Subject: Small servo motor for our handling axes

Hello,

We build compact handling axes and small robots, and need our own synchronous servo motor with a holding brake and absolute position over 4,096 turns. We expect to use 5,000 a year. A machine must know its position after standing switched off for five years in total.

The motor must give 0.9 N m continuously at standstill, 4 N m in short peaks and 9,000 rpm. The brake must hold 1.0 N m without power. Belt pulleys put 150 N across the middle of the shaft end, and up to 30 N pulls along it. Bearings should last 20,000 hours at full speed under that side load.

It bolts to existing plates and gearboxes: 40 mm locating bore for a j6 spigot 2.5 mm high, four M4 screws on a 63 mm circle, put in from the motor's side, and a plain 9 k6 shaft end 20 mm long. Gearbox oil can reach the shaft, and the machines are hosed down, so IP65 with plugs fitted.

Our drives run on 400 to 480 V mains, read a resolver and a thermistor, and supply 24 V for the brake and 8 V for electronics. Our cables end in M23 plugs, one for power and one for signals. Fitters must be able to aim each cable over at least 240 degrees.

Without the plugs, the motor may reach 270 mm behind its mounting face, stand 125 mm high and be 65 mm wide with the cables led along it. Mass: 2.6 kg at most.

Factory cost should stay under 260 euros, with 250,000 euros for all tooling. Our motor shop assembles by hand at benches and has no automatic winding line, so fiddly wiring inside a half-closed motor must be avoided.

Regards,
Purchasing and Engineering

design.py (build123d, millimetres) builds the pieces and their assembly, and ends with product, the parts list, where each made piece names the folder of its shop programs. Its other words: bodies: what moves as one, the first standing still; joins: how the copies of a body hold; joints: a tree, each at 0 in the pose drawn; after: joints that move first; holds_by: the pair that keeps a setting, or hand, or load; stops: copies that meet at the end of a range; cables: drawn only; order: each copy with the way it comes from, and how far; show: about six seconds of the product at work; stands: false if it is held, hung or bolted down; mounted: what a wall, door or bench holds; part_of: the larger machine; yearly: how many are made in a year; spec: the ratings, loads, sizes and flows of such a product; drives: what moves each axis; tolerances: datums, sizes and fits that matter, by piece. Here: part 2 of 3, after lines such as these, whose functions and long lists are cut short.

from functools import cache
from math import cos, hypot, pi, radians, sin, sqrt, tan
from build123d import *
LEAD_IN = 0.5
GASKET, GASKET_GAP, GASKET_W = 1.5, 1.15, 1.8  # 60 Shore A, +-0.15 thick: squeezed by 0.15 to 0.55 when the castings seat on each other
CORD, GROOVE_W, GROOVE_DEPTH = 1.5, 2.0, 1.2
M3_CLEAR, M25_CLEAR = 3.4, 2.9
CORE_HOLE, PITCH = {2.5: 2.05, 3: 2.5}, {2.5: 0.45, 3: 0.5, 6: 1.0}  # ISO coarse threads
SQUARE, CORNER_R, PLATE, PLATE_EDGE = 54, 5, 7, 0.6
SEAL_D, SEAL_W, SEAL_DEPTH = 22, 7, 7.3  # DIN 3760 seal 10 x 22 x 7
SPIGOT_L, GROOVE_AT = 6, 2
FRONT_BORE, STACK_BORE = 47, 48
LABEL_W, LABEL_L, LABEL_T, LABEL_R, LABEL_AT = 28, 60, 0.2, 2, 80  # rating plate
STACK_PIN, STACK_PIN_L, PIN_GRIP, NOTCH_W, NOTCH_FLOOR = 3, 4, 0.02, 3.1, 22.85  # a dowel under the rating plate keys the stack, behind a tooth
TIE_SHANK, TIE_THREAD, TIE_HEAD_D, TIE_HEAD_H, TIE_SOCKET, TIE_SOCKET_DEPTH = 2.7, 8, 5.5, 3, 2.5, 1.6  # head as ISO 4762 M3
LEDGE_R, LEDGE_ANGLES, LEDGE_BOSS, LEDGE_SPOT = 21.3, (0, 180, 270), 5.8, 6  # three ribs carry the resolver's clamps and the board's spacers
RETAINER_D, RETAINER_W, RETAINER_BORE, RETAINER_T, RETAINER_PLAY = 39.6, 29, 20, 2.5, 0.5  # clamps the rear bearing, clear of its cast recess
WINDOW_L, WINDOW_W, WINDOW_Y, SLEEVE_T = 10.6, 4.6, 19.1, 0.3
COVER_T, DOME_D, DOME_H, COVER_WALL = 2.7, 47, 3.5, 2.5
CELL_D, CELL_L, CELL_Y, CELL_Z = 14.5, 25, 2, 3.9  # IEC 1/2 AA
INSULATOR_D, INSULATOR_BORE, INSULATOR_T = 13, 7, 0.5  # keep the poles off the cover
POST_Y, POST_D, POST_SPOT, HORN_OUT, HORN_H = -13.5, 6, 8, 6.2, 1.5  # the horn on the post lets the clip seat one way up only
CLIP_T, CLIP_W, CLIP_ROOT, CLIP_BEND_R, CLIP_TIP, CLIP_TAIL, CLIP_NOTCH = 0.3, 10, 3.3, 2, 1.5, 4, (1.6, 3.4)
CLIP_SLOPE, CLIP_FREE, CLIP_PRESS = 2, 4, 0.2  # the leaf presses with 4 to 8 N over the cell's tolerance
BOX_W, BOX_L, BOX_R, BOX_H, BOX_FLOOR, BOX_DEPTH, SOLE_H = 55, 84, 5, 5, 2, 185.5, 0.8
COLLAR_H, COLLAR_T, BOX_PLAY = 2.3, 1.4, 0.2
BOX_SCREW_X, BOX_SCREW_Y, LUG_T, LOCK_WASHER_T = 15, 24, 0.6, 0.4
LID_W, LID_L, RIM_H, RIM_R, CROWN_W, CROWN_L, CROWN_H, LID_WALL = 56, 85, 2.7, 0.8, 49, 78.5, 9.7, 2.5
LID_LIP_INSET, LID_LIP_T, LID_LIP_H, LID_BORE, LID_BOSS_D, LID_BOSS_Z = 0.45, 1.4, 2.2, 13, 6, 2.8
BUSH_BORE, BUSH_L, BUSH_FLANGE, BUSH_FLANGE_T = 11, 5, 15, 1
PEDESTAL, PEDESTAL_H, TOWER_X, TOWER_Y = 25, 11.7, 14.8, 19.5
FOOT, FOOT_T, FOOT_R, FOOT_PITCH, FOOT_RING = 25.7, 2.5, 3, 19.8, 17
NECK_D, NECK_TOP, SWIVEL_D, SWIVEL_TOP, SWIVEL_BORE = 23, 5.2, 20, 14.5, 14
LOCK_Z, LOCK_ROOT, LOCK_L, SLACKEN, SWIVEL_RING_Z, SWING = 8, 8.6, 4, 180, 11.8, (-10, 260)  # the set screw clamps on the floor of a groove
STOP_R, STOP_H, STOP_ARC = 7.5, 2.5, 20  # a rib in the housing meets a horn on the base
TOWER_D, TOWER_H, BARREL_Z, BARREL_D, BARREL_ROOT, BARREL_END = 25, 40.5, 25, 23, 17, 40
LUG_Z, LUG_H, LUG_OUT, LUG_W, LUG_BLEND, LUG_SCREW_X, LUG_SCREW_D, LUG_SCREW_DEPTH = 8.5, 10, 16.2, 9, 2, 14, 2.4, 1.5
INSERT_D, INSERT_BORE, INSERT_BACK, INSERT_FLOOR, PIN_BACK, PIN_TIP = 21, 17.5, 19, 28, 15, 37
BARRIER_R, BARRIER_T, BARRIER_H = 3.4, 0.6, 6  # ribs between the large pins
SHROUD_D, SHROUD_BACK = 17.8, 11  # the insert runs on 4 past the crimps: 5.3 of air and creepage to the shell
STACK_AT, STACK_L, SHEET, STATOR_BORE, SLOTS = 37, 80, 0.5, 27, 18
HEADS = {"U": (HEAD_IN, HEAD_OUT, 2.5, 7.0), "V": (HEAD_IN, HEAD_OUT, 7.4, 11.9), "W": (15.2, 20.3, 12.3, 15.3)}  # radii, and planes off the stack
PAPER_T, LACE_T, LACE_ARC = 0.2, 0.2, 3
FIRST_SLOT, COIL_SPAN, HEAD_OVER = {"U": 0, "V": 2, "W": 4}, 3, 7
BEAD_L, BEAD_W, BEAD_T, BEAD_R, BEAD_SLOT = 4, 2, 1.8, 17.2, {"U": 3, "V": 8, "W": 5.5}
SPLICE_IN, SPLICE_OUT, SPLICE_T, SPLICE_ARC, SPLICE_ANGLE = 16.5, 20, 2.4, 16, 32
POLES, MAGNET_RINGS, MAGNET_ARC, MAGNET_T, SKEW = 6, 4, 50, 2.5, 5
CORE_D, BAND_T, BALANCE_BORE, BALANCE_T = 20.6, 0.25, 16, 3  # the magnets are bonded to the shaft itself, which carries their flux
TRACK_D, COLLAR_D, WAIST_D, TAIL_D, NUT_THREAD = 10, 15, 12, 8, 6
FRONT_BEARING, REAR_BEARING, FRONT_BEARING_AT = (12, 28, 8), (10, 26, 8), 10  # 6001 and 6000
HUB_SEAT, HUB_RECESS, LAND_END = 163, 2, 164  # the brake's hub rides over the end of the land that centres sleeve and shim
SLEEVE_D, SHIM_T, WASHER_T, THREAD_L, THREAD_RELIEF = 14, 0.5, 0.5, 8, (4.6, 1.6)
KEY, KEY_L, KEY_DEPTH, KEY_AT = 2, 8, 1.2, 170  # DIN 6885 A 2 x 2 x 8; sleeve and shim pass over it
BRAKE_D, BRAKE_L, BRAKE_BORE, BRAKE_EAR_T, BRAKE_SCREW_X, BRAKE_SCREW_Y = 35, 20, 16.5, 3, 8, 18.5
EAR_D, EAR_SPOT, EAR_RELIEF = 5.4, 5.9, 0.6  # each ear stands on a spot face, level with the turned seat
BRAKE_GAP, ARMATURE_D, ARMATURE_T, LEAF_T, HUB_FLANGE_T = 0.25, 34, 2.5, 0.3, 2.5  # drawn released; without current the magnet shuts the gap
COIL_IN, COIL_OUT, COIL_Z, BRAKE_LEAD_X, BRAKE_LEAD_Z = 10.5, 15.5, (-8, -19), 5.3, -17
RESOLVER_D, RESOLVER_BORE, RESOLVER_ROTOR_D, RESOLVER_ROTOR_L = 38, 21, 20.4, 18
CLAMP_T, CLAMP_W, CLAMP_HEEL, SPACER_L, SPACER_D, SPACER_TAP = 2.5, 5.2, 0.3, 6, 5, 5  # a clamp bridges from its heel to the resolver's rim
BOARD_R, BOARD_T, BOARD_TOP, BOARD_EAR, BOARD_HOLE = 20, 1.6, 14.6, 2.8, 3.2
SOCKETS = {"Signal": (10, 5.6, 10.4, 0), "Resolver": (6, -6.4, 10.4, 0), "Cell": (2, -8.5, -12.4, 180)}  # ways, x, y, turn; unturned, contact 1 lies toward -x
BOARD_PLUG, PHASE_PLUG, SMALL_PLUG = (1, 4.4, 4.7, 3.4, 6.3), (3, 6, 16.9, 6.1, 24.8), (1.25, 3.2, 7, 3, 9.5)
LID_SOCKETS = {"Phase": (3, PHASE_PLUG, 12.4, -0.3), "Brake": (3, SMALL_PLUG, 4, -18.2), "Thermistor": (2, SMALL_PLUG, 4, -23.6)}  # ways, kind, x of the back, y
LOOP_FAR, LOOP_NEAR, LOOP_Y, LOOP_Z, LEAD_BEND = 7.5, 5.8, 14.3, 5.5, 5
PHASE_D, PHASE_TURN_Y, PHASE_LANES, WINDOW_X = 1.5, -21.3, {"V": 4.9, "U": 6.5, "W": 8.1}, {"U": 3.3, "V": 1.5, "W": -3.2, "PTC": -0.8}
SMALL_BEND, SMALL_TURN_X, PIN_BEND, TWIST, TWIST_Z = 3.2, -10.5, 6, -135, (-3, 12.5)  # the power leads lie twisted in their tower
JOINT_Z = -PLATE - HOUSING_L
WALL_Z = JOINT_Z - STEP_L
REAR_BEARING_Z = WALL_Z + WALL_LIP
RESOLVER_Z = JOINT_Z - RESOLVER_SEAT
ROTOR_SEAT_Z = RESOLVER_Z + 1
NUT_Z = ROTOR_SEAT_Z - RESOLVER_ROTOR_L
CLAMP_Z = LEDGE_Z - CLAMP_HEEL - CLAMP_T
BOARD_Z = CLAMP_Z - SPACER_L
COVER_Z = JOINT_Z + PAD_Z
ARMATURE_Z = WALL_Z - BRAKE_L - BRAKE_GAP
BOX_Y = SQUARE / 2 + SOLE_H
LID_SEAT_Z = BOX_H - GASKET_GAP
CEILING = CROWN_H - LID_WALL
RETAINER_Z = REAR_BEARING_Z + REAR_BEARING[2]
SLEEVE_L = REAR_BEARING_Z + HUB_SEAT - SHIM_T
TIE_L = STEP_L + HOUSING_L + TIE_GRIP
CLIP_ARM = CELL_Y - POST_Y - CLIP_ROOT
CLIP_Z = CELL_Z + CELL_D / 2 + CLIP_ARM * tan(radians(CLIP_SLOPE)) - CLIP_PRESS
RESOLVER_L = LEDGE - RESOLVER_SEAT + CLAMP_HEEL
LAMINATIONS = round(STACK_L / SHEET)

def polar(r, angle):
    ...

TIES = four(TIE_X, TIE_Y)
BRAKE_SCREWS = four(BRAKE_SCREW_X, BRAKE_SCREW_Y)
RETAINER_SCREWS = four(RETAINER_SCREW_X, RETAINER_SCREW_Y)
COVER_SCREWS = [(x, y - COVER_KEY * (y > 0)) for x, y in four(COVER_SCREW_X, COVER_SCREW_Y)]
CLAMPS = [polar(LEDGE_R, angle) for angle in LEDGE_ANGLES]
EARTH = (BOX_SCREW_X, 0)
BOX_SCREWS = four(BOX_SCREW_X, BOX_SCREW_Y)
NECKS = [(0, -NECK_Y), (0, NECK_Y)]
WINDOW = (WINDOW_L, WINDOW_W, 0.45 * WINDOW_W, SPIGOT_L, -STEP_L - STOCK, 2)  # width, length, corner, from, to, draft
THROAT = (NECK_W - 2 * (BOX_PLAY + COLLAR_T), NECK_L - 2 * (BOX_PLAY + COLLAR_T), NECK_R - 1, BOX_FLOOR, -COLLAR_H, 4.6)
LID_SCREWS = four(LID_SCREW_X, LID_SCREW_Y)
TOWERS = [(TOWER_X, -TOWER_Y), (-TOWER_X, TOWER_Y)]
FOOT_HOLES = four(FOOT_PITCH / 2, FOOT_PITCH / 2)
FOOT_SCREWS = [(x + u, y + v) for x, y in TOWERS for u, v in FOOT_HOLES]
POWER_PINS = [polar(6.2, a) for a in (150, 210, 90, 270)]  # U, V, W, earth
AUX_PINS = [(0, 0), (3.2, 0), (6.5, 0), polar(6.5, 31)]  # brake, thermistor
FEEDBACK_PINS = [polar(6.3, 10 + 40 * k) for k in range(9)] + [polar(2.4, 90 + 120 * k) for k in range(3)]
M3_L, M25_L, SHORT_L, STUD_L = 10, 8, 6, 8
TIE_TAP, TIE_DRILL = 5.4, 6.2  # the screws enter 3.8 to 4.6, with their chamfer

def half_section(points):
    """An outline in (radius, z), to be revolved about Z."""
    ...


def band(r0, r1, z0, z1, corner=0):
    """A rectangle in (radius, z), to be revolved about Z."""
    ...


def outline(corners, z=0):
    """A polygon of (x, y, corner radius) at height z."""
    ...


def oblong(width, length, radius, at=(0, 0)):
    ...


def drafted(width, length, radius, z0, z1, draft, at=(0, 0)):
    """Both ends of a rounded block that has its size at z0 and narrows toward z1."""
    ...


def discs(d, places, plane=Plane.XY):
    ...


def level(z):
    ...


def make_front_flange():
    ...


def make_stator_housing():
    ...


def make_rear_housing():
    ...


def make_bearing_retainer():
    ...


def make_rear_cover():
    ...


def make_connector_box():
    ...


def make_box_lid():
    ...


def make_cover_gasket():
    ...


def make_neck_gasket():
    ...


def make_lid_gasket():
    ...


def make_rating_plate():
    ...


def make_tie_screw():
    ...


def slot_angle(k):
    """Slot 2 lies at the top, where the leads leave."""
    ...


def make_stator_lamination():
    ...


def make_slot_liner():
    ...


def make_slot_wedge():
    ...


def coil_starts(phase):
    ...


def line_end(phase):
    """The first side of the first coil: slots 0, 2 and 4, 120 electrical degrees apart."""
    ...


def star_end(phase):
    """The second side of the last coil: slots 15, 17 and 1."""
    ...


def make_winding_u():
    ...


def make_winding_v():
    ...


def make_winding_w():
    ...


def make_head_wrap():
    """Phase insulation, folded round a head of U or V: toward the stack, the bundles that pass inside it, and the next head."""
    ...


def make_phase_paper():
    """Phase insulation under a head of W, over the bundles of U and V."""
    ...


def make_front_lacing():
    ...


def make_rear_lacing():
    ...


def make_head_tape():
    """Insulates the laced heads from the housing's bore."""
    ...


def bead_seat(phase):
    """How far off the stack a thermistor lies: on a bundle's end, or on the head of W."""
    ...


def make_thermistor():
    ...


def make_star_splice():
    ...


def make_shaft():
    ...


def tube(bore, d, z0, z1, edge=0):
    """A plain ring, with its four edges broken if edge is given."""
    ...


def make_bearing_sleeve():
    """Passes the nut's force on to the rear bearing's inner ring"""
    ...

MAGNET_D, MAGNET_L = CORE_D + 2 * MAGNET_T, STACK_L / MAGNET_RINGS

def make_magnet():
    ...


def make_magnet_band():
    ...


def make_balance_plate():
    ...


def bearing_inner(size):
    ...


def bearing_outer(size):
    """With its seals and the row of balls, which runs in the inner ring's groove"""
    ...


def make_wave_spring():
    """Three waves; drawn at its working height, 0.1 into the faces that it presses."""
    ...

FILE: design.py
def make_shaft_seal():
    """Its open side, with the sprung lip, faces out toward the gearbox."""
    r, lip = SEAL_D / 2 + 0.05, TRACK_D / 2 - 0.15
    with BuildPart() as seal:
        revolve(half_section([(r - 0.3, 0), (r, -0.3), (r, 0.6 - SEAL_W), (r - 0.4, -SEAL_W), (lip + 0.6, -SEAL_W), (lip + 0.6, 1.4 - SEAL_W), (lip + 1, 2.6 - SEAL_W), (lip, -2), (lip + 1.1, -0.6),
                              (7.1, -0.6), (7.3, -2.4), (7.0, -3.6), (9.3, -3.6), (9.5, 0)]), Axis.Z)
    return seal.part


def o_ring(bore):
    with BuildPart() as ring:
        Torus((bore + CORD) / 2, CORD / 2)
    return ring.part


def make_key():
    with BuildPart() as key:
        with BuildSketch():
            SlotOverall(KEY_L, KEY, rotation=90)
        extrude(amount=KEY)
    return key.part


def cap_screw(d, length, head_d, socket):
    with BuildPart() as screw:
        revolve(half_section([(0, d), (head_d / 2 - 0.2, d), (head_d / 2, d - 0.25), (head_d / 2, 0), (d / 2, 0), (d / 2, 0.3 - length), (d / 2 - 0.3, -length), (0, -length)]), Axis.Z)
        with BuildSketch(level(d)):
            RegularPolygon(socket / 2, 6, major_radius=False)
        extrude(amount=-0.55 * d, mode=Mode.SUBTRACT)
    return screw.part


def pan_screw(d, length, head_d, head_h):
    with BuildPart() as screw:
        revolve(half_section([(0, head_h), (head_d / 2, head_h), (head_d / 2, 0), (d / 2, 0), (d / 2, 0.3 - length), (d / 2 - 0.3, -length), (0, -length)]), Axis.Z)
        fillet(screw.edges().group_by(Axis.Z)[-1], 0.55 * head_h)
        with BuildSketch(level(head_h)):
            Rectangle(d, 0.25 * d)
            Rectangle(0.25 * d, d)
        extrude(amount=-0.55 * head_h, mode=Mode.SUBTRACT)
    return screw.part


def make_button_screw():
    with BuildPart() as screw:
        revolve(half_section([(0, 1.4), (0.95, 1.4), (1.7, 1.05), (2.15, 0.56), (2.35, 0.2), (2.35, 0), (1.25, 0), (1.25, 0.3 - M25_L), (0.95, -M25_L), (0, -M25_L)]), Axis.Z)
        with BuildSketch(level(1.4)):
            RegularPolygon(0.75, 6, major_radius=False)
        extrude(amount=-0.9, mode=Mode.SUBTRACT)
    return screw.part


def make_set_screw():
    with BuildPart() as screw:
        revolve(half_section([(0, 0), (1.25, 0), (1.25, 0.3 - LOCK_L), (0.95, -LOCK_L), (0, -LOCK_L)]), Axis.Z)
        with BuildSketch():
            RegularPolygon(0.65, 6, major_radius=False)
        extrude(amount=-1.5, mode=Mode.SUBTRACT)
    return screw.part


def make_stack_pin():
    with BuildPart() as dowel:
        extrude(discs(STACK_PIN, [(0, 0)]), STACK_PIN_L)
        chamfer(dowel.edges().filter_by(GeomType.CIRCLE), 0.3)
    return dowel.part


def make_shaft_nut():
    with BuildPart() as nut:
        with BuildSketch():
            RegularPolygon(5, 6, major_radius=False)
            Circle(NUT_THREAD / 2, mode=Mode.SUBTRACT)
        extrude(amount=5.2)
    return nut.part


def make_spacer():
    """Slotted, so that a straight driver tightens it deep in its bay."""
    with BuildPart() as spacer:
        extrude(discs(SPACER_D, [(0, 0)]), SPACER_L)
        extrude(discs(3, [(0, 0)]), -STUD_L)
        extrude(discs(3, [(0, 0)], level(SPACER_L)), -SPACER_TAP, mode=Mode.SUBTRACT)
        with Locations((0, 0, SPACER_L)):
            Box(0.8, SPACER_D, 2, mode=Mode.SUBTRACT)
    return spacer.part


def make_resolver_clamp():
    with BuildPart() as clamp:
        with BuildSketch():
            with Locations((-0.9, 0)):
                SlotCenterToCenter(1.8, CLAMP_W)
            Circle(BOARD_HOLE / 2, mode=Mode.SUBTRACT)
        extrude(amount=CLAMP_T + CLAMP_HEEL)
        with Locations((BOARD_HOLE / 2 + 0.1, 0, CLAMP_T)):
            Box(2 * CLAMP_W, CLAMP_W, CLAMP_HEEL, align=(Align.MAX, Align.CENTER, Align.MIN), mode=Mode.SUBTRACT)
    return clamp.part


def make_lead_bush():
    with BuildPart() as bush:
        revolve(half_section([(BUSH_BORE / 2, 0), (BUSH_FLANGE / 2, 0), (BUSH_FLANGE / 2, -BUSH_FLANGE_T), (LID_BORE / 2 - 0.1, -BUSH_FLANGE_T), (LID_BORE / 2 - 0.1, -BUSH_L), (BUSH_BORE / 2, -BUSH_L)]), Axis.Z)
        fillet(bush.edges().filter_by(GeomType.CIRCLE).group_by(SortBy.RADIUS)[0], 0.5)
    return bush.part


def sleeve(width, length, radius, z0, z1, draft):
    """Insulating sleeving that lines a cast opening."""
    with BuildPart() as lining:
        loft(drafted(width, length, radius, z0, z1, draft), ruled=True)
        loft(drafted(width - 2 * SLEEVE_T, length - 2 * SLEEVE_T, radius - SLEEVE_T, z0, z1, draft), ruled=True, mode=Mode.SUBTRACT)
    return lining.part


def make_lead_sleeve():
    return sleeve(*WINDOW)


def make_throat_liner():
    return sleeve(*THROAT[:4], -COLLAR_H - 1.5, THROAT[5])


def make_earth_lug():
    with BuildPart() as lug:
        with BuildSketch():
            Circle(2.9)
            with Locations((0, -4.5)):
                Rectangle(2.6, 9)
            Circle(1.6, mode=Mode.SUBTRACT)
        extrude(amount=LUG_T)
        extrude(discs(2.8, [(0, 1.5)], Plane.XZ.offset(4.5)), 4.5)
    return lug.part


def make_brake_body():
    """Outer pole of the permanent magnet brake, with four ears and a way for the leads."""
    r = BRAKE_D / 2 - 0.015
    with BuildPart() as body:
        revolve(half_section([(BRAKE_BORE / 2, 0), (r - 0.3, 0), (r, -0.3), (r, -BRAKE_L), (COIL_OUT, -BRAKE_L), (COIL_OUT, -BRAKE_EAR_T), (BRAKE_BORE / 2, -BRAKE_EAR_T)]), Axis.Z)
        with BuildSketch(level(-EAR_RELIEF)):
            with Locations(*[(x, y * (1 - 2 / BRAKE_SCREW_Y)) for x, y in BRAKE_SCREWS]):
                SlotCenterToCenter(4, EAR_D, rotation=90)
            Circle(COIL_OUT + 1, mode=Mode.SUBTRACT)
        extrude(amount=EAR_RELIEF - BRAKE_EAR_T)
        extrude(discs(EAR_D - 0.4, BRAKE_SCREWS), -EAR_RELIEF)
        extrude(discs(M25_CLEAR, BRAKE_SCREWS), -BRAKE_EAR_T, mode=Mode.SUBTRACT)
        with Locations((BRAKE_LEAD_X, r, BRAKE_LEAD_Z)):
            Box(3.6, 7, 2, mode=Mode.SUBTRACT)
    return body.part


def make_brake_magnet():
    return tube(BRAKE_BORE, 2 * COIL_OUT - 3, -BRAKE_EAR_T, -2 * BRAKE_EAR_T)


def make_brake_pole():
    with BuildPart() as pole:
        revolve(half_section([(BRAKE_BORE / 2, -2 * BRAKE_EAR_T), (COIL_OUT - 0.6, -2 * BRAKE_EAR_T), (COIL_OUT - 0.6, COIL_Z[0]), (COIL_IN, COIL_Z[0]), (COIL_IN, -BRAKE_L), (BRAKE_BORE / 2, -BRAKE_L)]), Axis.Z)
    return pole.part


def make_brake_coil():
    return tube(2 * COIL_IN, 2 * COIL_OUT, *COIL_Z)


def make_brake_armature():
    return tube(BRAKE_BORE, ARMATURE_D, 0, -ARMATURE_T)


def make_brake_leaf():
    return tube(BRAKE_BORE + 3, ARMATURE_D - 3, -ARMATURE_T, -ARMATURE_T - LEAF_T)


def make_brake_hub():
    front, back, flange = -HUB_SEAT - ARMATURE_Z, ROTOR_SEAT_Z - ARMATURE_Z, -ARMATURE_T - LEAF_T
    with BuildPart() as hub:
        revolve(half_section([(TAIL_D / 2, front), (7, front), (7, flange), (ARMATURE_D / 2 - 1, flange), (ARMATURE_D / 2 - 1, flange - HUB_FLANGE_T), (7, flange - HUB_FLANGE_T), (6.5, back), (TAIL_D / 2, back)]), Axis.Z)
        extrude(discs(REAR_BEARING[0] + 0.2, [(0, 0)], level(front)), -HUB_RECESS, mode=Mode.SUBTRACT)
        with Locations((0, TAIL_D / 2, (front + back) / 2)):
            Box(KEY, 2 * (KEY - KEY_DEPTH + 0.2), front - back, mode=Mode.SUBTRACT)  # DIN 6885 keyway
    return hub.part


def make_resolver_stator():
    with BuildPart() as stator:
        revolve(band(RESOLVER_BORE / 2, RESOLVER_D / 2 - 0.015, 0, -RESOLVER_L), Axis.Z)
        chamfer(stator.edges().filter_by(GeomType.CIRCLE).group_by(SortBy.RADIUS)[-1], LEAD_IN)
        revolve(band(RESOLVER_BORE / 2, 16, -RESOLVER_L + 5, -RESOLVER_L), Axis.Z, mode=Mode.SUBTRACT)
        with Locations(*[(x, y, -RESOLVER_L) for x, y in (polar(17.5, 45), polar(17.5, 225))]):  # for the pin wrench that turns it to its zero
            Hole(0.8, 2)
    return stator.part


def make_resolver_winding():
    return tube(RESOLVER_BORE + 1.5, 32, 5 - RESOLVER_L, 0.5 - RESOLVER_L)


def make_resolver_rotor():
    with BuildPart() as rotor:
        revolve(band(TAIL_D / 2, RESOLVER_ROTOR_D / 2, 0, -RESOLVER_ROTOR_L), Axis.Z)
        for z0, z1 in ((0, -2), (-10, -12), (-17, -RESOLVER_ROTOR_L)):  # either side of the stack and the rotary transformer
            revolve(band(7, RESOLVER_ROTOR_D, z0, z1), Axis.Z, mode=Mode.SUBTRACT)
    return rotor.part


def board_outline():
    with BuildSketch() as shape:
        Circle(BOARD_R)
        for x, y in CLAMPS:
            SlotCenterPoint((0.85 * x, 0.85 * y), (x, y), 2 * BOARD_EAR)
        with Locations((0, BOARD_TOP + BOARD_R / 2)):
            Rectangle(2 * BOARD_R, BOARD_R, mode=Mode.SUBTRACT)
        fillet([v for v in shape.vertices() if abs(hypot(v.X, v.Y) - BOARD_R) < 1e-4], 1)
    return shape.sketch


def make_feedback_board():
    with BuildPart() as board:
        extrude(board_outline(), BOARD_T)
        extrude(discs(BOARD_HOLE, CLAMPS), BOARD_T, mode=Mode.SUBTRACT)
    return board.part


def plug_nose(ways, kind):
    """Keyed by a rib at each end, off the middle."""
    pitch, thick, length, mouth, _ = kind
    with BuildSketch(level(length - mouth)) as nose:
        Rectangle(ways * pitch + 0.4, thick - 1)
        with Locations((0, thick / 2 - 0.95)):
            Rectangle(ways * pitch + 1.2, 0.9)
    return nose.sketch


def socket(ways, kind=BOARD_PLUG):
    pitch, thick, length, mouth, _ = kind
    with BuildPart() as header:
        Box(ways * pitch + 2, thick, length, align=(Align.CENTER, Align.CENTER, Align.MIN))
        extrude(plug_nose(ways, kind), mouth, mode=Mode.SUBTRACT)
    return header.part


def plug(ways, kind=BOARD_PLUG):
    pitch, thick, length, mouth, mated = kind
    with BuildPart() as housing:
        extrude(plug_nose(ways, kind), mouth)
        extrude(outline(oblong(ways * pitch + 2, thick - 0.4, 0.3), length), mated - length)
    return housing.part


def make_cell():
    with BuildPart() as cell:
        Cylinder(CELL_D / 2, CELL_L)
        fillet(cell.edges().filter_by(GeomType.CIRCLE), 0.6)
    return cell.part


def make_cell_insulator():
    return tube(INSULATOR_BORE, INSULATOR_D, 0, INSULATOR_T)


def clip_foot():
    """The flat under the screw, notched on one side for the post's horn."""
    x, y = CLIP_NOTCH
    return [(CLIP_ROOT, CLIP_W / 2, 0), (x, CLIP_W / 2, 0), (x, y, 0.4), (-CLIP_TAIL, y, 2), (-CLIP_TAIL, -CLIP_W / 2, 2), (CLIP_ROOT, -CLIP_W / 2, 0)]


def make_cell_clip():
    """A leaf from the post over the cell's crown, bent down by CLIP_SLOPE degrees"""
    with BuildPart() as clip:
        extrude(outline(clip_foot()), CLIP_T)
        extrude(discs(BOARD_HOLE, [(0, 0)]), CLIP_T, mode=Mode.SUBTRACT)
        revolve(clip.faces().sort_by(Axis.X)[-1], Axis((CLIP_ROOT, 0, -CLIP_BEND_R), (0, 1, 0)), CLIP_SLOPE)
        extrude(clip.faces().filter_by(GeomType.PLANE).sort_by(Axis.X)[-1], CLIP_ARM + CLIP_TIP)
    return clip.part


# ---------------------------------------------------------------- angled connectors

def make_connector_base():
    """The set screw of the angled housing stays in its groove when it is slackened; the horn on top is the swivel's stop."""
    r = SWIVEL_D / 2 - 0.05
    with BuildPart() as base:
        extrude(outline(oblong(FOOT, FOOT, FOOT_R)), FOOT_T)
        revolve(half_section([(0, FOOT_T), (NECK_D / 2, FOOT_T), (NECK_D / 2, NECK_TOP), (r, NECK_TOP), (r, SWIVEL_TOP - LEAD_IN), (r - LEAD_IN, SWIVEL_TOP), (0, SWIVEL_TOP)]), Axis.Z)
        extrude(discs(SWIVEL_BORE, [(0, 0)]), SWIVEL_TOP, mode=Mode.SUBTRACT)
        extrude(discs(M25_CLEAR, FOOT_HOLES), FOOT_T, mode=Mode.SUBTRACT)
        revolve(band((FOOT_RING + CORD - GROOVE_W) / 2, (FOOT_RING + CORD + GROOVE_W) / 2, 0, GROOVE_DEPTH), Axis.Z, mode=Mode.SUBTRACT)
        revolve(band(SWIVEL_D / 2 - GROOVE_DEPTH, r + 1, SWIVEL_RING_Z - GROOVE_W / 2, SWIVEL_RING_Z + GROOVE_W / 2), Axis.Z, mode=Mode.SUBTRACT)
        revolve(band(LOCK_ROOT, r + 1, LOCK_Z - 1.4, LOCK_Z + 1.4), Axis.Z, mode=Mode.SUBTRACT)
        revolve(band(SWIVEL_BORE / 2, r - LEAD_IN, SWIVEL_TOP, SWIVEL_TOP + STOP_H).rotate(Axis.Z, 180 + SWING[1] + STOP_ARC / 2), Axis.Z, 360 + SWING[0] - SWING[1] - STOP_ARC)
    return base.part


def lug_outline():
    """A screw lug, blended into the tower."""
    r = TOWER_D / 2
    with BuildSketch(level(LUG_Z)) as lug:
        Circle(r)
        add(outline([(r - 1.5, -LUG_W / 2, 0), (LUG_OUT + 1.3, 0, 1.9), (r - 1.5, LUG_W / 2, 0)]))
        fillet(lug.vertices().filter_by(lambda v: v.X > 0 and abs(hypot(v.X, v.Y) - r) < 1e-4), LUG_BLEND)
    return lug.sketch


def connector_head(collar_d):
    """The angled housing, with its barrel along +X and a screw lug at front and back."""
    r, barrel = TOWER_D / 2, Plane.YZ.shift_origin((0, 0, BARREL_Z))
    with BuildPart() as head:
        revolve(half_section([(0, NECK_TOP), (r, NECK_TOP), (r, TOWER_H - 0.6), (r - 0.6, TOWER_H), (0, TOWER_H)]), Axis.Z)
        extrude(lug_outline(), LUG_H - 3)
        extrude(lug_outline().rotate(Axis.Z, 180), LUG_H)
        extrude(discs(collar_d, [(0, 0)], barrel), BARREL_ROOT)
        extrude(discs(LUG_SCREW_D, [(LUG_SCREW_X, 0), (-LUG_SCREW_X, 0)], level(LUG_Z)), LUG_SCREW_DEPTH, mode=Mode.SUBTRACT)
        extrude(discs(10, [(-r - 4.3, 0)], level(LUG_Z + LUG_H)), TOWER_H, mode=Mode.SUBTRACT)
        extrude(discs(SWIVEL_D, [(0, 0)]), TOWER_H - 2.5, mode=Mode.SUBTRACT)
        revolve(band(STOP_R, SWIVEL_D / 2 + 0.5, SWIVEL_TOP + 0.2, SWIVEL_TOP + 3 * STOP_H).rotate(Axis.Z, 180 - STOP_ARC / 2), Axis.Z, STOP_ARC)
        extrude(discs(INSERT_D - 3, [(0, 0)], barrel), BARREL_ROOT, mode=Mode.SUBTRACT)
        extrude(discs(INSERT_D - 1, [(0, 0)], barrel.offset(BARREL_ROOT)), -3, mode=Mode.SUBTRACT)
        extrude(discs(2.5, [(0, LOCK_Z)], Plane.XZ), r + 1, mode=Mode.SUBTRACT)
    return head.part


def make_power_head():
    return connector_head(24.4)


def make_feedback_head():
    return connector_head(22.4)


def make_lug_screw():
    """Only its head, which stands out under the lug"""
    with BuildPart() as screw:
        extrude(discs(LUG_SCREW_D, [(0, 0)], level(LUG_SCREW_DEPTH)), -LUG_SCREW_DEPTH - 0.7)
        fillet(screw.edges().group_by(Axis.Z)[0], 0.5)
        with BuildSketch(level(-0.7)):
            RegularPolygon(0.5, 6, major_radius=False)
        extrude(amount=0.8, mode=Mode.SUBTRACT)
    return screw.part


def make_connector_barrel():
    """Its front takes the plug's M23 x 1 nut."""
    r, bore = BARREL_D / 2, INSERT_D / 2
    with BuildPart() as barrel:
        revolve(half_section([(bore - 1.5, BARREL_ROOT - 3), (bore - 0.5, BARREL_ROOT - 3), (bore - 0.5, BARREL_ROOT), (r, BARREL_ROOT), (r, BARREL_ROOT + 4), (r - 0.4, BARREL_ROOT + 4), (r - 0.4, BARREL_ROOT + 6),
                              (r, BARREL_ROOT + 6.4), (r, BARREL_END - 2), (r - 0.6, BARREL_END - 1.2), (bore, BARREL_END - 1.2), (bore, INSERT_BACK), (bore - 1.5, INSERT_BACK)]), Axis.Z)
    return barrel.part


def insert(pins, keys):
    with BuildPart() as body:
        extrude(discs(INSERT_D, [(0, 0)], level(INSERT_BACK)), BARREL_END - INSERT_BACK)
        with BuildSketch(level(INSERT_FLOOR)):
            Circle(INSERT_BORE / 2)
            with Locations(*[polar(INSERT_BORE / 2 + 1.6, a) for a in keys]):
                Circle(2.4, mode=Mode.SUBTRACT)
            Circle(INSERT_BORE / 2, mode=Mode.INTERSECT)
        extrude(amount=BARREL_END - INSERT_FLOOR, mode=Mode.SUBTRACT)
        extrude(discs(SHROUD_D, [(0, 0)], level(SHROUD_BACK)), INSERT_BACK - SHROUD_BACK)
        for d, places in pins:
            extrude(discs(d, places, level(SHROUD_BACK)), INSERT_FLOOR - SHROUD_BACK, mode=Mode.SUBTRACT)
    return body.part


def make_earth_contact():
    """Bonds the earth pin to the barrel, and so to the head, however it is swivelled"""
    with BuildPart() as contact:
        with BuildSketch(level(PIN_BACK + 1)):
            with Locations(POWER_PINS[3]):
                Rectangle(2, INSERT_D, align=(Align.CENTER, Align.MAX))
                Circle(1.35, mode=Mode.SUBTRACT)
            Circle(INSERT_D / 2 - 1.5, mode=Mode.INTERSECT)
        extrude(amount=INSERT_BACK - PIN_BACK - 1)
    return contact.part


def make_power_insert():
    with BuildPart() as body:
        add(insert([(2.7, POWER_PINS), (1.7, AUX_PINS)], (60, 120, 180, 240, 310)))
        add(make_earth_contact(), mode=Mode.SUBTRACT)
        revolve(band(BARRIER_R - BARRIER_T / 2, BARRIER_R + BARRIER_T / 2, INSERT_FLOOR, INSERT_FLOOR + BARRIER_H).rotate(Axis.Z, 55), Axis.Z, 250)
        with BuildSketch(level(INSERT_FLOOR)):
            with PolarLocations(BARRIER_R, 5, 60, 300):
                Rectangle(INSERT_BORE / 2 - BARRIER_R + 0.5, BARRIER_T, align=(Align.MIN, Align.CENTER))
        extrude(amount=BARRIER_H)
    return body.part


def make_feedback_insert():
    return insert([(1.7, FEEDBACK_PINS)], (110,))


def pin(d):
    """A crimp contact: its barrel takes the lead inside the insert."""
    with BuildPart() as contact:
        extrude(discs(d + 0.7, [(0, 0)], level(PIN_BACK)), INSERT_FLOOR - PIN_BACK)
        extrude(discs(d, [(0, 0)], level(INSERT_FLOOR)), PIN_TIP - INSERT_FLOOR)
        fillet(contact.edges().group_by(Axis.Z)[-1], 0.4 * d)
    return contact.part


# ---------------------------------------------------------------- places

AXIS_HEIGHT = LID_W / 2 + 0.1
MOTOR = Pos(0, 0, AXIS_HEIGHT) * Rot(0, 90, 0)
BOX = MOTOR * Pos(0, BOX_Y, -BOX_DEPTH) * Rot(-90, 0, 0)
LID = BOX * Pos(0, 0, BOX_H)
COVER = MOTOR * Pos(0, 0, COVER_Z)
BOARD = MOTOR * Pos(0, 0, BOARD_Z) * Rot(0, 180, 0)
STACK = MOTOR * Pos(0, 0, -STACK_AT)
POWER_FOOT = LID * Pos(*TOWERS[0], PEDESTAL_H) * Rot(0, 0, 180)
FEEDBACK_FOOT = LID * Pos(*TOWERS[1], PEDESTAL_H)
POWER_TURN = 90  # the power barrel points to the shaft end
POWER, FEEDBACK = POWER_FOOT * Rot(0, 0, POWER_TURN), FEEDBACK_FOOT
BARREL = Location(Plane(origin=(0, 0, BARREL_Z), x_dir=(0, 1, 0), z_dir=(1, 0, 0)))
LOCK = Pos(0, -LOCK_ROOT - LOCK_L, LOCK_Z) * Rot(90, 0, 0)
REARWARD = Rot(0, 180, 0)
SQUEEZE = (GASKET - GASKET_GAP) / 2


def along(z, x=0, y=0):
    return MOTOR * Pos(x, y, z)


def on_board(name):
    """The seat of a socket, in the board's frame."""
    _, x, y, turn = SOCKETS[name]
    return Pos(x, y, BOARD_T) * Rot(0, 0, turn)


def under_lid(name):
    """The back of a socket on the lid's ceiling; its mouth looks along -x."""
    _, kind, x, y = LID_SOCKETS[name]
    return LID * Location(Plane(origin=(x, y, CEILING - kind[1] / 2), x_dir=(0, 1, 0), z_dir=(-1, 0, 0)))

def head_planes(phase):
    """Where the front and the rear heads of a phase begin, along the stack."""
    return HEADS[phase][2], -STACK_L - HEADS[phase][3]


def spot(frame, x, y, z):
    return [round(v, 3) for v in (frame * Pos(x, y, z)).position]


def way(frame, x, y, z):
    return [round(v, 4) for v in ((frame * Pos(x, y, z)).position - frame.position).normalized()]


# ---------------------------------------------------------------- leads

def knot(frame, at, toward, body="stator"):
    return [body, spot(frame, *at), way(frame, *toward)]


def tower_place(u, v):
    return -0.62 * v, 0.68 * u


def up_to_pin(head, body, u, v):
    """Up the tower and round into a contact's crimp barrel."""
    return [knot(head, (*tower_place(u, v), BARREL_Z + v - PIN_BEND), (0, 0, 1), body), *[knot(head, (x, u, BARREL_Z + v), (1, 0, 0), body) for x in (SHROUD_BACK, PIN_BACK)]]


def up_power_tower(u, v):
    """From the lid's bush, with a twist that the head takes out or adds to as it swivels."""
    (x, y), (low, high) = tower_place(u, v), TWIST_Z
    lay = -1.5 * radians(TWIST) / (high - low)
    twist = [knot(POWER * Rot(0, 0, TWIST), (x, y, low), (0, 0, 1)), knot(POWER * Rot(0, 0, TWIST / 2), (x, y, (low + high) / 2), (-lay * y, lay * x, 1))]
    if BARREL_Z + v - PIN_BEND > high + 1:
        twist.append(knot(POWER, (x, y, high), (0, 0, 1), "power head"))
    return twist + up_to_pin(POWER, "power head", u, v)


def in_box(*points):
    return [knot(BOX, *point) for point in points]


def on_heads(r, angle, off, heading=(0, 0, 1)):
    """Over the rear winding heads, off behind the stack; the heading is outward, round the axis and rearward."""
    return knot(STACK * Rot(0, 0, angle), (r, 0, -STACK_L - off), (heading[0], heading[1], -heading[2]))


def through_wall(x, y, riser, bend):
    """Through the sleeve in the bearing wall, along the brake, and up into the front throat at riser."""
    z = -BOX_DEPTH - riser
    return [knot(MOTOR, (x, y, JOINT_Z + SPIGOT_L - 2), (0, 0, -1)), knot(MOTOR, (x, y, z + bend), (0, 0, -1)), knot(MOTOR, (x, y + bend, z), (0, 1, 0))]


def contact(name, k):
    """Where a lead enters a plug under the lid, and where its pigtail leaves the socket."""
    ways, (pitch, thick, _, _, mated), x, y = LID_SOCKETS[name]
    y, z = y + (k - (ways - 1) / 2) * pitch, BOX_H + CEILING - thick / 2
    return (x - mated, y, z), (x, y, z)


def lead(d, colour, through):
    return {"d": d, "finish": f"{colour} plastic", "through": through}


def phase_leads():
    """From each phase's line end to the plug, round the side of the box; and from the socket to the pin."""
    ends = {"U": [on_heads(17.7, line_end("U"), bead_seat("U"), (0.45, 0.55, 0.7)), on_heads(20.4, 60, 9.4, (0.35, 0.87, 0.35)), on_heads(21.2, 71.5, 12.6, (0, 0.65, 0.76)),
                  on_heads(20.5, 78, 16.8, (-0.3, 0.25, 0.92))],
            "V": [on_heads(17.8, line_end("V") - 2, bead_seat("V"))],
            "W": [on_heads(19.4, line_end("W"), bead_seat("W"), (0, -0.85, 0.5)), on_heads(19.4, 108, 17.6, (0, -0.9, 0.42))]}
    dips = {"V": [], "U": [((19, -11, 6.4), (0, -1, -0.25))], "W": [((20.4, -14.5, 6), (-0.15, -1, -0.2))]}
    leads = []
    for k, (phase, r) in enumerate(PHASE_LANES.items()):
        (plug_x, y, z), back = contact("Phase", k)
        x, riser, colour = WINDOW_X[phase], PHASE_TURN_Y - r, {"U": "brown", "V": "black", "W": "grey"}[phase]
        leads.append(lead(PHASE_D, colour, [*ends[phase], *through_wall(x, WINDOW_Y, riser, LEAD_BEND), *in_box(
            ((x, riser, LOOP_Z - LEAD_BEND), (0, 0, 1)), ((x - LEAD_BEND, riser, LOOP_Z), (-1, 0, 0)), ((plug_x, riser, LOOP_Z), (-1, 0, 0)),
            ((plug_x - r, PHASE_TURN_Y, LOOP_Z), (0, 1, 0)), ((plug_x - r, y - r, z), (0, 1, 0)), ((plug_x, y, z), (1, 0, 0)))]))
        leads.append(lead(PHASE_D, colour, [*in_box((back, (1, 0, 0)), ((back[0] + r, y - r, z - 1.4), (0, -1, -0.25)), *dips[phase]), *up_power_tower(*POWER_PINS["UVW".index(phase)])]))
    return leads


def small_leads(name, k, x, d, colour, start, pin_at):
    """Up the throat at x and back on itself into a small plug; and from the socket to the pin."""
    (plug_x, y, z), back = contact(name, k)
    low, bush = z - 2 * SMALL_BEND, (BOX.inverse() * POWER * Rot(0, 0, TWIST) * Pos(*tower_place(*pin_at))).position
    return [lead(d, colour, [*start, *in_box(((x, y, low - SMALL_BEND), (0, 0, 1)), ((x - SMALL_BEND, y, low), (-1, 0, 0)), ((SMALL_TURN_X, y, low), (-1, 0, 0)),
                                             ((SMALL_TURN_X - SMALL_BEND, y, z - SMALL_BEND), (0, 0, 1)), ((SMALL_TURN_X, y, z), (1, 0, 0)), ((plug_x, y, z), (1, 0, 0)))]),
            lead(d, colour, [*in_box((back, (1, 0, 0)), ((bush.X - SMALL_BEND, bush.Y, z), (1, (bush.Y - y) / 12, 0))), *up_power_tower(*pin_at)])]


def brake_leads():
    leads = []
    for k, colour in enumerate(("red", "blue")):
        x = BRAKE_LEAD_X - 0.55 + 1.1 * k
        start = [knot(MOTOR, (x, y, WALL_Z + BRAKE_LEAD_Z), (0, 1, 0)) for y in (sqrt(COIL_OUT ** 2 - x ** 2), BRAKE_D / 2)]
        leads += small_leads("Brake", 2 - 2 * k, x, 1.0, colour, start, AUX_PINS[k])
    return leads


def thermistor_leads():
    """The three beads lie in series: U, W, V."""
    u, v, w = [slot_angle(BEAD_SLOT[phase]) for phase in "UVW"]
    top = {phase: bead_seat(phase) + BEAD_T for phase in "UVW"}
    over = top["W"] + 0.7
    starts = [[on_heads(18.4, u, top["U"]), on_heads(19.2, 95, 17, (0.15, -0.4, 1))],
              [on_heads(16, v, top["V"]), on_heads(16, v - 11, over - 1, (0, -0.8, 0.6)), on_heads(16, w + 15, over, (0, -1, 0)), on_heads(16, 115, over, (0, -1, 0))]]
    leads = [lead(0.8, "white", [on_heads(16.4, u, top["U"]), on_heads(16.8, u + 5, over - 3, (0.1, 0.5, 0.85)), on_heads(17.4, u + 20, over - 1.4, (0, 1, 0)), on_heads(17.4, w - 3, top["W"] - BEAD_T / 2, (0, 1, 0))]),
             lead(0.8, "white", [on_heads(18, w + 3, top["W"] - BEAD_T / 2, (0, 1, 0)), on_heads(18, v - 10, top["W"] - BEAD_T / 2, (0, 1, 0)), on_heads(18, v, top["V"], (0, 0, -1))])]
    for k, start in enumerate(starts):
        way_out = through_wall(WINDOW_X["PTC"], WINDOW_Y + 0.5 - k, contact("Thermistor", k)[0][1], SMALL_BEND)
        leads += small_leads("Thermistor", k, WINDOW_X["PTC"], 0.8, "white", [*start, *way_out], AUX_PINS[3 - k])
    return leads


def star_leads():
    """The sleeved star ends of the three phases, into the splice on the head of W."""
    top, r, middle = bead_seat("W") + SPLICE_T / 2, (SPLICE_IN + SPLICE_OUT) / 2, SPLICE_ANGLE + SPLICE_ARC / 2
    return [lead(0.7, "yellow", [on_heads(r, star_end("U"), bead_seat("U")), on_heads(r, star_end("U"), top - 3), on_heads(r, star_end("U") + 10, top, (0, 1, 0)), on_heads(r, SPLICE_ANGLE, top, (0, 1, 0))]),
            lead(0.7, "yellow", [on_heads(21.3, star_end("V") + HEAD_OVER, HEADS["V"][3] - 1.5, (0, 0.5, 0.85)), on_heads(21.4, middle, top - 2.3), on_heads(SPLICE_OUT, middle, top, (-0.9, 0, 0.45))]),
            lead(0.7, "yellow", [on_heads(r, star_end("W"), bead_seat("W"), (0, -0.8, 0.6)), on_heads(r, star_end("W") - 12, top, (0, -1, 0)), on_heads(r, SPLICE_ANGLE + SPLICE_ARC, top, (0, -1, 0))])]


def earth_lead():
    """From the ring lug, in a loop of its own under the others."""
    x, z, r = EARTH[0], BOX_FLOOR + 1.5, LEAD_BEND + 0.3
    loop = in_box(((x, 9, z), (0, 1, 0)), ((x - r, 9 + r, z), (-1, 0, 0)), ((x - 2 * r, 9, z), (0, -1, 0)), ((x - 2 * r, 4, z), (0, -1, 0)), ((11.5, -10, z), (0.2, -1, 0)))
    return lead(PHASE_D, "green", [*loop, *up_power_tower(*POWER_PINS[3])])


def from_plug(name, k):
    """Where the lead of contact k + 1 leaves a plug on the board."""
    ways = SOCKETS[name][0]
    return tuple((on_board(name) * Pos(k - (ways - 1) / 2, 0, BOARD_PLUG[4])).position)


def service_loop(x, r):
    """Out of the rear throat at x, round the box in the lane of radius r, and up through the lid's bush."""
    return in_box(((x, LOOP_Y + r, LOOP_Z - LEAD_BEND), (0, 0, 1)), ((x + LEAD_BEND, LOOP_Y + r, LOOP_Z), (1, 0, 0)), ((LOOP_FAR, LOOP_Y + r, LOOP_Z), (1, 0, 0)),
                  ((LOOP_FAR + r, LOOP_Y, LOOP_Z), (0, -1, 0)), ((LOOP_FAR, LOOP_Y - r, LOOP_Z), (-1, 0, 0)), ((-LOOP_NEAR, LOOP_Y - r, LOOP_Z), (-1, 0, 0)),
                  ((-LOOP_NEAR - r, LOOP_Y, LOOP_Z), (0, 1, 0)), ((-LOOP_NEAR - r, LOOP_Y + LEAD_BEND, LOOP_Z + LEAD_BEND), (0, 0, 1)))


def feedback_leads():
    leads, colours = [], ["red", "white", "black", "pink", "yellow", "blue", "brown", "green", "grey", "violet"]
    pins, bend = sorted(FEEDBACK_PINS[:10], key=lambda p: p[1]), 4.5
    for k, colour in enumerate(colours):
        (x, y, z), r, riser = from_plug("Signal", k), 4.9 + 0.9 * k, 0.85 * k - 1.8
        leads.append(lead(0.8, colour, [knot(BOARD, (x, y, z), (0, 0, 1)), knot(BOARD, (x, y + bend, z + bend), (0, 1, 0)), knot(BOARD, (x - 0.5, y + 2 * bend, z), (-0.2, 0, -1)),
                                        knot(BOARD, (riser, BOX_Y - 3, BOARD_Z + BOX_DEPTH + LOOP_Y + r), (-0.1, 1, 0)), *service_loop(-riser, r), *up_to_pin(FEEDBACK, "feedback head", *pins[k])]))
    for k, colour in enumerate(colours[:6]):
        x, y, z = from_plug("Resolver", k)
        leads.append(lead(0.8, colour, [knot(BOARD, (x, sqrt(15.3 ** 2 - x ** 2), BOARD_Z - RESOLVER_Z + RESOLVER_L - 0.5), (0, 0, 1)), knot(BOARD, (x, y + 6, 0), (0, 0, 1)), knot(BOARD, (x, y + 6, z), (0, 0, 1)),
                                        knot(BOARD, (x, y + 3, z + 3), (0, -1, 0)), knot(BOARD, (x, y, z), (0, 0, -1))]))
    height = BOARD_Z - COVER_Z - CELL_Z
    for k, colour in enumerate(("red", "black")):  # half way round the cover, so that it comes off far enough to pull the plug
        lane = 1 - k
        (x, y, z), r = from_plug("Cell", k), 17.5 - lane
        leads.append(lead(0.8, colour, [knot(BOARD, (CELL_L / 2, CELL_Y + lane, height), (1, 0, 0)), knot(BOARD, (r - 0.7, CELL_Y + 4.5, height + 1), (-0.2, 1, 0.1)), knot(BOARD, (0, r, height + 2), (-1, 0, 0)),
                                        knot(BOARD, (-r, 0, height + 1), (0, -1, -0.1)), knot(BOARD, (x - 3, y + 2.5 + 0.6 * lane, z + 4.5), (0.6, -0.8, -0.3)), knot(BOARD, (x, y, z), (0, 0, -1))]))
    return leads


# ---------------------------------------------------------------- product

def names(piece, count):
    return [f"{piece}-{k + 1}" for k in range(count)]


def made(folder, material, finish, **more):
    return {"folder": folder, "material": material, "finish": finish, **more}


def bought(name, material, finish, grams, **more):
    return {"bought": name, "material": material, "finish": finish, "grams": grams, **more}


def thread(d, start, end, male=False):
    return {"male": male, "d": d, "pitch": PITCH[d], "from": list(start), "to": list(end)}


def tapped(d, places, z0, z1):
    return [thread(d, (x, y, z0), (x, y, z1)) for x, y in places]


def put(copies, source=None, travel=None, **more):
    step = {"put": [copies] if isinstance(copies, str) else copies, **more}
    return {**step, "from": list(source), "travel": travel} if source else step


if __name__ == "__main__":
    stator_lamination, liner, wedge, magnet = make_stator_lamination(), make_slot_liner(), make_slot_wedge(), make_magnet()
    balance_plate, tie_screw, clamp, spacer, insulator = make_balance_plate(), make_tie_screw(), make_resolver_clamp(), make_spacer(), make_cell_insulator()
    foot_ring, swivel_ring = o_ring(FOOT_RING), o_ring(SWIVEL_D - GROOVE_DEPTH - CORD)
    m3_screw, m25_screw, short_screw, set_screw = pan_screw(3, M3_L, 5.6, 2.4), cap_screw(2.5, M25_L, 4.5, 2), pan_screw(3, SHORT_L, 5.6, 2.4), make_set_screw()
    base, barrel, large_pin, small_pin = make_connector_base(), make_connector_barrel(), pin(2), pin(1)
    head_tape, bush, throat_liner = make_head_tape(), make_lead_bush(), make_throat_liner()
    head_wrap, phase_paper, bead, button_screw, lug_screw = make_head_wrap(), make_phase_paper(), make_thermistor(), make_button_screw(), make_lug_screw()
    groove_middle = GROOVE_AT + GROOVE_W / 2
    assembly = Compound(children=[
        along(-PLATE) * make_stator_housing(),  # Stator housing-1
        MOTOR * make_front_flange(),  # Front flange-1
        along(JOINT_Z) * make_rear_housing(),  # Rear housing-1
        COVER * make_rear_cover(),  # Rear cover-1
        BOX * make_connector_box(),  # Connector box-1
        LID * make_box_lid(),  # Box lid-1
        *[along(WALL_Z, *at) * REARWARD * tie_screw for at in TIES],  # Tie screw
        along(-PLATE - groove_middle) * o_ring(FRONT_BORE - GROOVE_DEPTH - CORD),  # Flange O-ring-1
        along(JOINT_Z + groove_middle) * o_ring(STACK_BORE - GROOVE_DEPTH - CORD),  # Housing O-ring-1
        along(SEAL_W - SEAL_DEPTH) * make_shaft_seal(),  # Shaft seal-1
        along(-FRONT_BEARING_AT) * make_wave_spring(),  # Wave spring-1
        along(-FRONT_BEARING_AT - FRONT_BEARING[2]) * bearing_outer(FRONT_BEARING),  # Front bearing outer ring-1
        along(-FRONT_BEARING_AT - FRONT_BEARING[2]) * bearing_inner(FRONT_BEARING),  # Front bearing inner ring-1
        along(REAR_BEARING_Z) * bearing_outer(REAR_BEARING),  # Rear bearing outer ring-1
        along(REAR_BEARING_Z) * bearing_inner(REAR_BEARING),  # Rear bearing inner ring-1
        along(RETAINER_Z) * make_bearing_retainer(),  # Bearing retainer-1
        *[along(RETAINER_Z + RETAINER_T, *at) * button_screw for at in RETAINER_SCREWS],  # Retainer screw, thread lock
        *[STACK * Pos(0, 0, -SHEET * (k + 1)) * stator_lamination for k in range(LAMINATIONS)],  # Stator lamination
        along(-LABEL_AT, NOTCH_FLOOR + 0.1) * Rot(0, 90, 0) * make_stack_pin(),  # Stack pin-1
        *[STACK * Rot(0, 0, slot_angle(k)) * liner for k in range(SLOTS)],  # Slot liner
        *[STACK * Rot(0, 0, slot_angle(k)) * wedge for k in range(SLOTS)],  # Slot wedge
        STACK * make_winding_u(),  # Stator winding U-1
        STACK * make_winding_v(),  # Stator winding V-1
        STACK * make_winding_w(),  # Stator winding W-1
        *[STACK * Pos(0, 0, z) * Rot(0, 0, a) * head_wrap for phase in "UV" for z in head_planes(phase) for a in coil_starts(phase)],  # Head wrap
        *[STACK * Pos(0, 0, z) * Rot(0, 0, a) * phase_paper for z in (HEADS["W"][2] - PAPER_T, -STACK_L - HEADS["W"][2]) for a in coil_starts("W")],  # Phase paper
        STACK * make_front_lacing(),  # Front lacing-1
        STACK * Pos(0, 0, -STACK_L) * make_rear_lacing(),  # Rear lacing-1
        *[place * head_tape for place in (STACK, STACK * Pos(0, 0, -STACK_L) * REARWARD)],  # Head tape
        along(JOINT_Z, 0, WINDOW_Y) * make_lead_sleeve(),  # Lead sleeve-1
        *[STACK * Pos(0, 0, -STACK_L - bead_seat(phase)) * Rot(0, 0, slot_angle(BEAD_SLOT[phase])) * bead for phase in "UVW"],  # Thermistor
        STACK * Pos(0, 0, -STACK_L - HEADS["W"][3]) * Rot(0, 0, SPLICE_ANGLE) * make_star_splice(),  # Star splice-1
        MOTOR * make_shaft(),  # Shaft-1
        *[STACK * Pos(0, 0, z) * balance_plate for z in (0, -STACK_L - BALANCE_T)],  # Balance plate
        *[STACK * Pos(0, 0, -MAGNET_L * (n + 1)) * Rot(0, 0, 360 / POLES * k + SKEW * n) * magnet for n in range(MAGNET_RINGS) for k in range(POLES)],  # Rotor magnet
        STACK * Pos(0, 0, -STACK_L) * make_magnet_band(),  # Magnet band-1
        along(WALL_Z) * make_brake_body(),  # Brake body-1
        along(WALL_Z) * make_brake_magnet(),  # Brake magnet-1
        along(WALL_Z) * make_brake_pole(),  # Brake inner pole-1
        along(WALL_Z) * make_brake_coil(),  # Brake coil-1
        *[along(WALL_Z - BRAKE_EAR_T, *at) * REARWARD * m25_screw for at in BRAKE_SCREWS],  # Brake screw, thread lock
        along(-KEY_AT, 0, TAIL_D / 2 - KEY_DEPTH) * Rot(-90, 0, 0) * make_key(),  # Key-1
        along(REAR_BEARING_Z - SLEEVE_L) * make_bearing_sleeve(),  # Bearing sleeve-1
        along(-HUB_SEAT) * tube(REAR_BEARING[0], SLEEVE_D, 0, SHIM_T),  # Brake shim-1
        along(ARMATURE_Z) * make_brake_hub(),  # Brake hub-1
        along(ARMATURE_Z) * make_brake_leaf(),  # Brake leaf-1
        along(ARMATURE_Z) * make_brake_armature(),  # Brake armature-1
        along(ROTOR_SEAT_Z) * make_resolver_rotor(),  # Resolver rotor-1
        along(NUT_Z) * REARWARD * tube(6.4, 12, 0, WASHER_T),  # Shaft washer-1
        along(NUT_Z - WASHER_T) * REARWARD * make_shaft_nut(),  # Shaft nut, thread lock-1
        along(RESOLVER_Z) * make_resolver_stator(),  # Resolver stator-1
        along(RESOLVER_Z) * make_resolver_winding(),  # Resolver winding-1
        *[along(CLAMP_Z) * Rot(0, 0, a) * Pos(LEDGE_R, 0) * clamp for a in LEDGE_ANGLES],  # Resolver clamp
        *[along(CLAMP_Z, *at) * REARWARD * spacer for at in CLAMPS],  # Board spacer, thread lock
        BOARD * make_feedback_board(),  # Feedback board-1
        *[BOARD * Pos(*at, BOARD_T) * short_screw for at in CLAMPS],  # Board screw
        BOARD * on_board("Signal") * socket(SOCKETS["Signal"][0]),  # Signal socket-1
        BOARD * on_board("Resolver") * socket(SOCKETS["Resolver"][0]),  # Resolver socket-1
        BOARD * on_board("Cell") * socket(SOCKETS["Cell"][0]),  # Cell socket-1
        BOARD * on_board("Signal") * plug(SOCKETS["Signal"][0]),  # Signal plug-1
        BOARD * on_board("Resolver") * plug(SOCKETS["Resolver"][0]),  # Resolver plug-1
        BOARD * on_board("Cell") * plug(SOCKETS["Cell"][0]),  # Cell plug-1
        COVER * Pos(0, CELL_Y, CELL_Z) * Rot(0, 90, 0) * make_cell(),  # Backup cell-1
        *[COVER * Pos(side * CELL_L / 2, CELL_Y, CELL_Z) * Rot(0, 90 * side, 0) * insulator for side in (1, -1)],  # Cell insulator
        COVER * Pos(0, POST_Y, CLIP_Z) * Rot(0, 0, 90) * make_cell_clip(),  # Cell clip-1
        COVER * Pos(0, POST_Y, CLIP_Z + CLIP_T) * short_screw,  # Clip screw-1
        COVER * Pos(0, 0, -SQUEEZE) * make_cover_gasket(),  # Cover gasket-1
        *[COVER * Pos(*at, -COVER_T) * REARWARD * m3_screw for at in COVER_SCREWS],  # Cover screw
        BOX * Pos(0, 0, -SOLE_H - SQUEEZE) * make_neck_gasket(),  # Neck gasket-1
        *[BOX * Pos(*at) * throat_liner for at in NECKS],  # Throat liner
        *[BOX * Pos(*at, BOX_FLOOR) * m3_screw for at in BOX_SCREWS],  # Box screw
        BOX * Pos(*EARTH, BOX_FLOOR) * Rot(0, 0, 180) * make_earth_lug(),  # Earth lug-1
        BOX * Pos(*EARTH, BOX_FLOOR + LUG_T) * tube(3.2, 6, 0, LOCK_WASHER_T),  # Earth lock washer-1
        BOX * Pos(*EARTH, BOX_FLOOR + LUG_T + LOCK_WASHER_T) * m3_screw,  # Earth screw-1
        BOX * Pos(0, 0, LID_SEAT_Z - SQUEEZE) * make_lid_gasket(),  # Lid gasket-1
        *[LID * Pos(*at, RIM_H) * m3_screw for at in LID_SCREWS],  # Lid screw
        under_lid("Phase") * socket(*LID_SOCKETS["Phase"][:2]),  # Phase socket-1
        under_lid("Brake") * socket(*LID_SOCKETS["Brake"][:2]),  # Brake socket-1
        under_lid("Thermistor") * socket(*LID_SOCKETS["Thermistor"][:2]),  # Thermistor socket-1
        under_lid("Phase") * plug(*LID_SOCKETS["Phase"][:2]),  # Phase plug-1
        under_lid("Brake") * plug(*LID_SOCKETS["Brake"][:2]),  # Brake plug-1
        under_lid("Thermistor") * plug(*LID_SOCKETS["Thermistor"][:2]),  # Thermistor plug-1
        *[LID * Pos(*at, PEDESTAL_H) * bush for at in TOWERS],  # Lead bush
        *[foot * Pos(0, 0, GROOVE_DEPTH / 2) * foot_ring for foot in (POWER_FOOT, FEEDBACK_FOOT)],  # Foot O-ring
        *[foot * base for foot in (POWER_FOOT, FEEDBACK_FOOT)],  # Connector base
        *[LID * Pos(*at, PEDESTAL_H + FOOT_T) * m25_screw for at in FOOT_SCREWS],  # Connector screw
        *[foot * Pos(0, 0, SWIVEL_RING_Z) * swivel_ring for foot in (POWER_FOOT, FEEDBACK_FOOT)],  # Swivel O-ring
        *[head * LOCK * set_screw for head in (POWER, FEEDBACK)],  # Swivel set screw
        POWER * make_power_head(),  # Power connector housing-1
        POWER * BARREL * barrel,  # Power connector barrel-1
        POWER * BARREL * make_power_insert(),  # Power connector insert-1
        POWER * BARREL * make_earth_contact(),  # Earth contact-1
        *[POWER * Pos(side * LUG_SCREW_X, 0, LUG_Z) * lug_screw for side in (1, -1)],  # Power lug screw
        *[POWER * BARREL * Pos(*at) * large_pin for at in POWER_PINS],  # Power pin
        *[POWER * BARREL * Pos(*at) * small_pin for at in AUX_PINS],  # Auxiliary pin
        FEEDBACK * make_feedback_head(),  # Feedback connector housing-1
        FEEDBACK * BARREL * barrel,  # Feedback connector barrel-1
        FEEDBACK * BARREL * make_feedback_insert(),  # Feedback connector insert-1
        *[FEEDBACK * Pos(side * LUG_SCREW_X, 0, LUG_Z) * lug_screw for side in (1, -1)],  # Feedback lug screw
        *[FEEDBACK * BARREL * Pos(*at) * small_pin for at in FEEDBACK_PINS],  # Feedback pin
        along(-LABEL_AT, SQUARE / 2) * Rot(0, 90, 0) * make_rating_plate(),  # Rating plate-1
    ])

FRONT, REAR, OUT = (1, 0, 0), (-1, 0, 0), (0, 1, 0)
PAINT = "#262628 paint"  # the flange face, joint faces, seats, threads and the earth lug's seat stay bare, but are drawn in one colour
POWER_UNIT = "M23 angled power connector, swivelling, 4 x 2 mm 630 V 20 A and 4 x 1 mm crimp pins, earth pin bonded to the shell"
FEEDBACK_UNIT = "M23 angled signal connector, swivelling, 12 x 1 mm crimp pins"
BRAKE_FIELD = "permanent magnet holding brake 1.0 N m, 24 V 0.4 A, field assembly"
BRAKE_ROTOR = "permanent magnet holding brake 1.0 N m, armature with flat spring and hub"
RESOLVER = "frameless resolver 38 mm, 3 pole pairs, 7 V 10 kHz, ratio 0.5"
WIRE = "enamelled copper wire 0.56 mm, grade 2, class F, 3 x 23 turns"
LID_PLUGS = {"Phase": "Molex Micro-Fit 3.0 wire-to-wire, 3 ways, 600 V 8.5 A, latched", "Brake": "Molex PicoBlade wire-to-wire, 3 ways, 1 A", "Thermistor": "Molex PicoBlade wire-to-wire, 2 ways, 1 A"}
STATOR_SHEETS, WRAPS, PAPERS, BEADS = names("Stator lamination", LAMINATIONS), names("Head wrap", 2 * POLES), names("Phase paper", POLES), names("Thermistor", 3)
LACINGS = ["Front lacing-1", "Rear lacing-1"]
LINERS, WEDGES, MAGNETS = names("Slot liner", SLOTS), names("Slot wedge", SLOTS), names("Rotor magnet", POLES * MAGNET_RINGS)
WINDINGS = [f"Stator winding {phase}-1" for phase in "UVW"]
POWER_HEAD = ["Power connector housing-1", "Power connector barrel-1", "Power connector insert-1", "Earth contact-1", *names("Power pin", 4), *names("Auxiliary pin", 4), *names("Power lug screw", 2)]
FEEDBACK_HEAD = ["Feedback connector housing-1", "Feedback connector barrel-1", "Feedback connector insert-1", *names("Feedback pin", 12), *names("Feedback lug screw", 2)]
BRAKE_TURNING = ["Brake hub-1", "Brake leaf-1", "Brake armature-1"]

product = {
    "name": "Synchronous servo motor, 54 mm flange, with holding brake and multiturn resolver",
    "yearly": 5000,
    "pieces": {
        "Stator housing": made("stator_housing", "aluminium 6063-T6", PAINT, inside="aluminium"),
        "Front flange": made("front_flange", "aluminium A380", PAINT, threads=tapped(3, TIES, -PLATE, TIE_TAP - PLATE)),
        "Rear housing": made("rear_housing", "aluminium A380", PAINT),
        "Rear cover": made("rear_cover", "aluminium A380", PAINT),
        "Connector box": made("connector_box", "aluminium A380", PAINT),
        "Box lid": made("box_lid", "aluminium A380", PAINT),
        "Tie screw": made("tie_screw", "bolt steel 23MnB4", "blackened steel", threads=[thread(3, (0, 0, TIE_THREAD - TIE_L), (0, 0, -TIE_L), True)]),
        "Shaft": made("shaft", "alloy steel 42CrMo4", "steel"),
        "Stator lamination": made("stator_lamination", "electrical steel M400-50A", "steel"),
        "Bearing retainer": made("bearing_retainer", "structural steel S355", "zinc steel"),
        "Bearing sleeve": made("bearing_sleeve", "free-cutting steel 11SMnPb30", "steel"),
        "Balance plate": made("balance_plate", "brass C360", "brass"),
        "Feedback board": made("feedback_board", "FR4", "green plastic"),
        "Cell clip": made("cell_clip", "stainless spring steel 301", "stainless steel", flexible=True),
        "Cover gasket": made("cover_gasket", "rubber FKM", "black rubber"),
        "Neck gasket": made("neck_gasket", "rubber FKM", "black rubber"),
        "Lid gasket": made("lid_gasket", "rubber FKM", "black rubber"),
        "Rating plate": made("rating_plate", "PET", "#c8c8c8 plastic"),
        "Slot liner": bought("formed slot liner, aramid paper 0.2 mm, class F", "aramid paper", "#e8dcb0 plastic", 0.25),
        "Slot wedge": bought("slot wedge, polyester strip, class F", "PET", "#f0ead8 plastic", 0.2),
        **{f"Stator winding {phase}": bought(WIRE, "copper", "copper", 42) for phase in "UVW"},  # only the wire is bought, the maker winds it
        "Head wrap": bought("phase insulation, aramid paper 0.2 mm, class F, folded", "aramid paper", "#e8dcb0 plastic", 0.05, flexible=True),
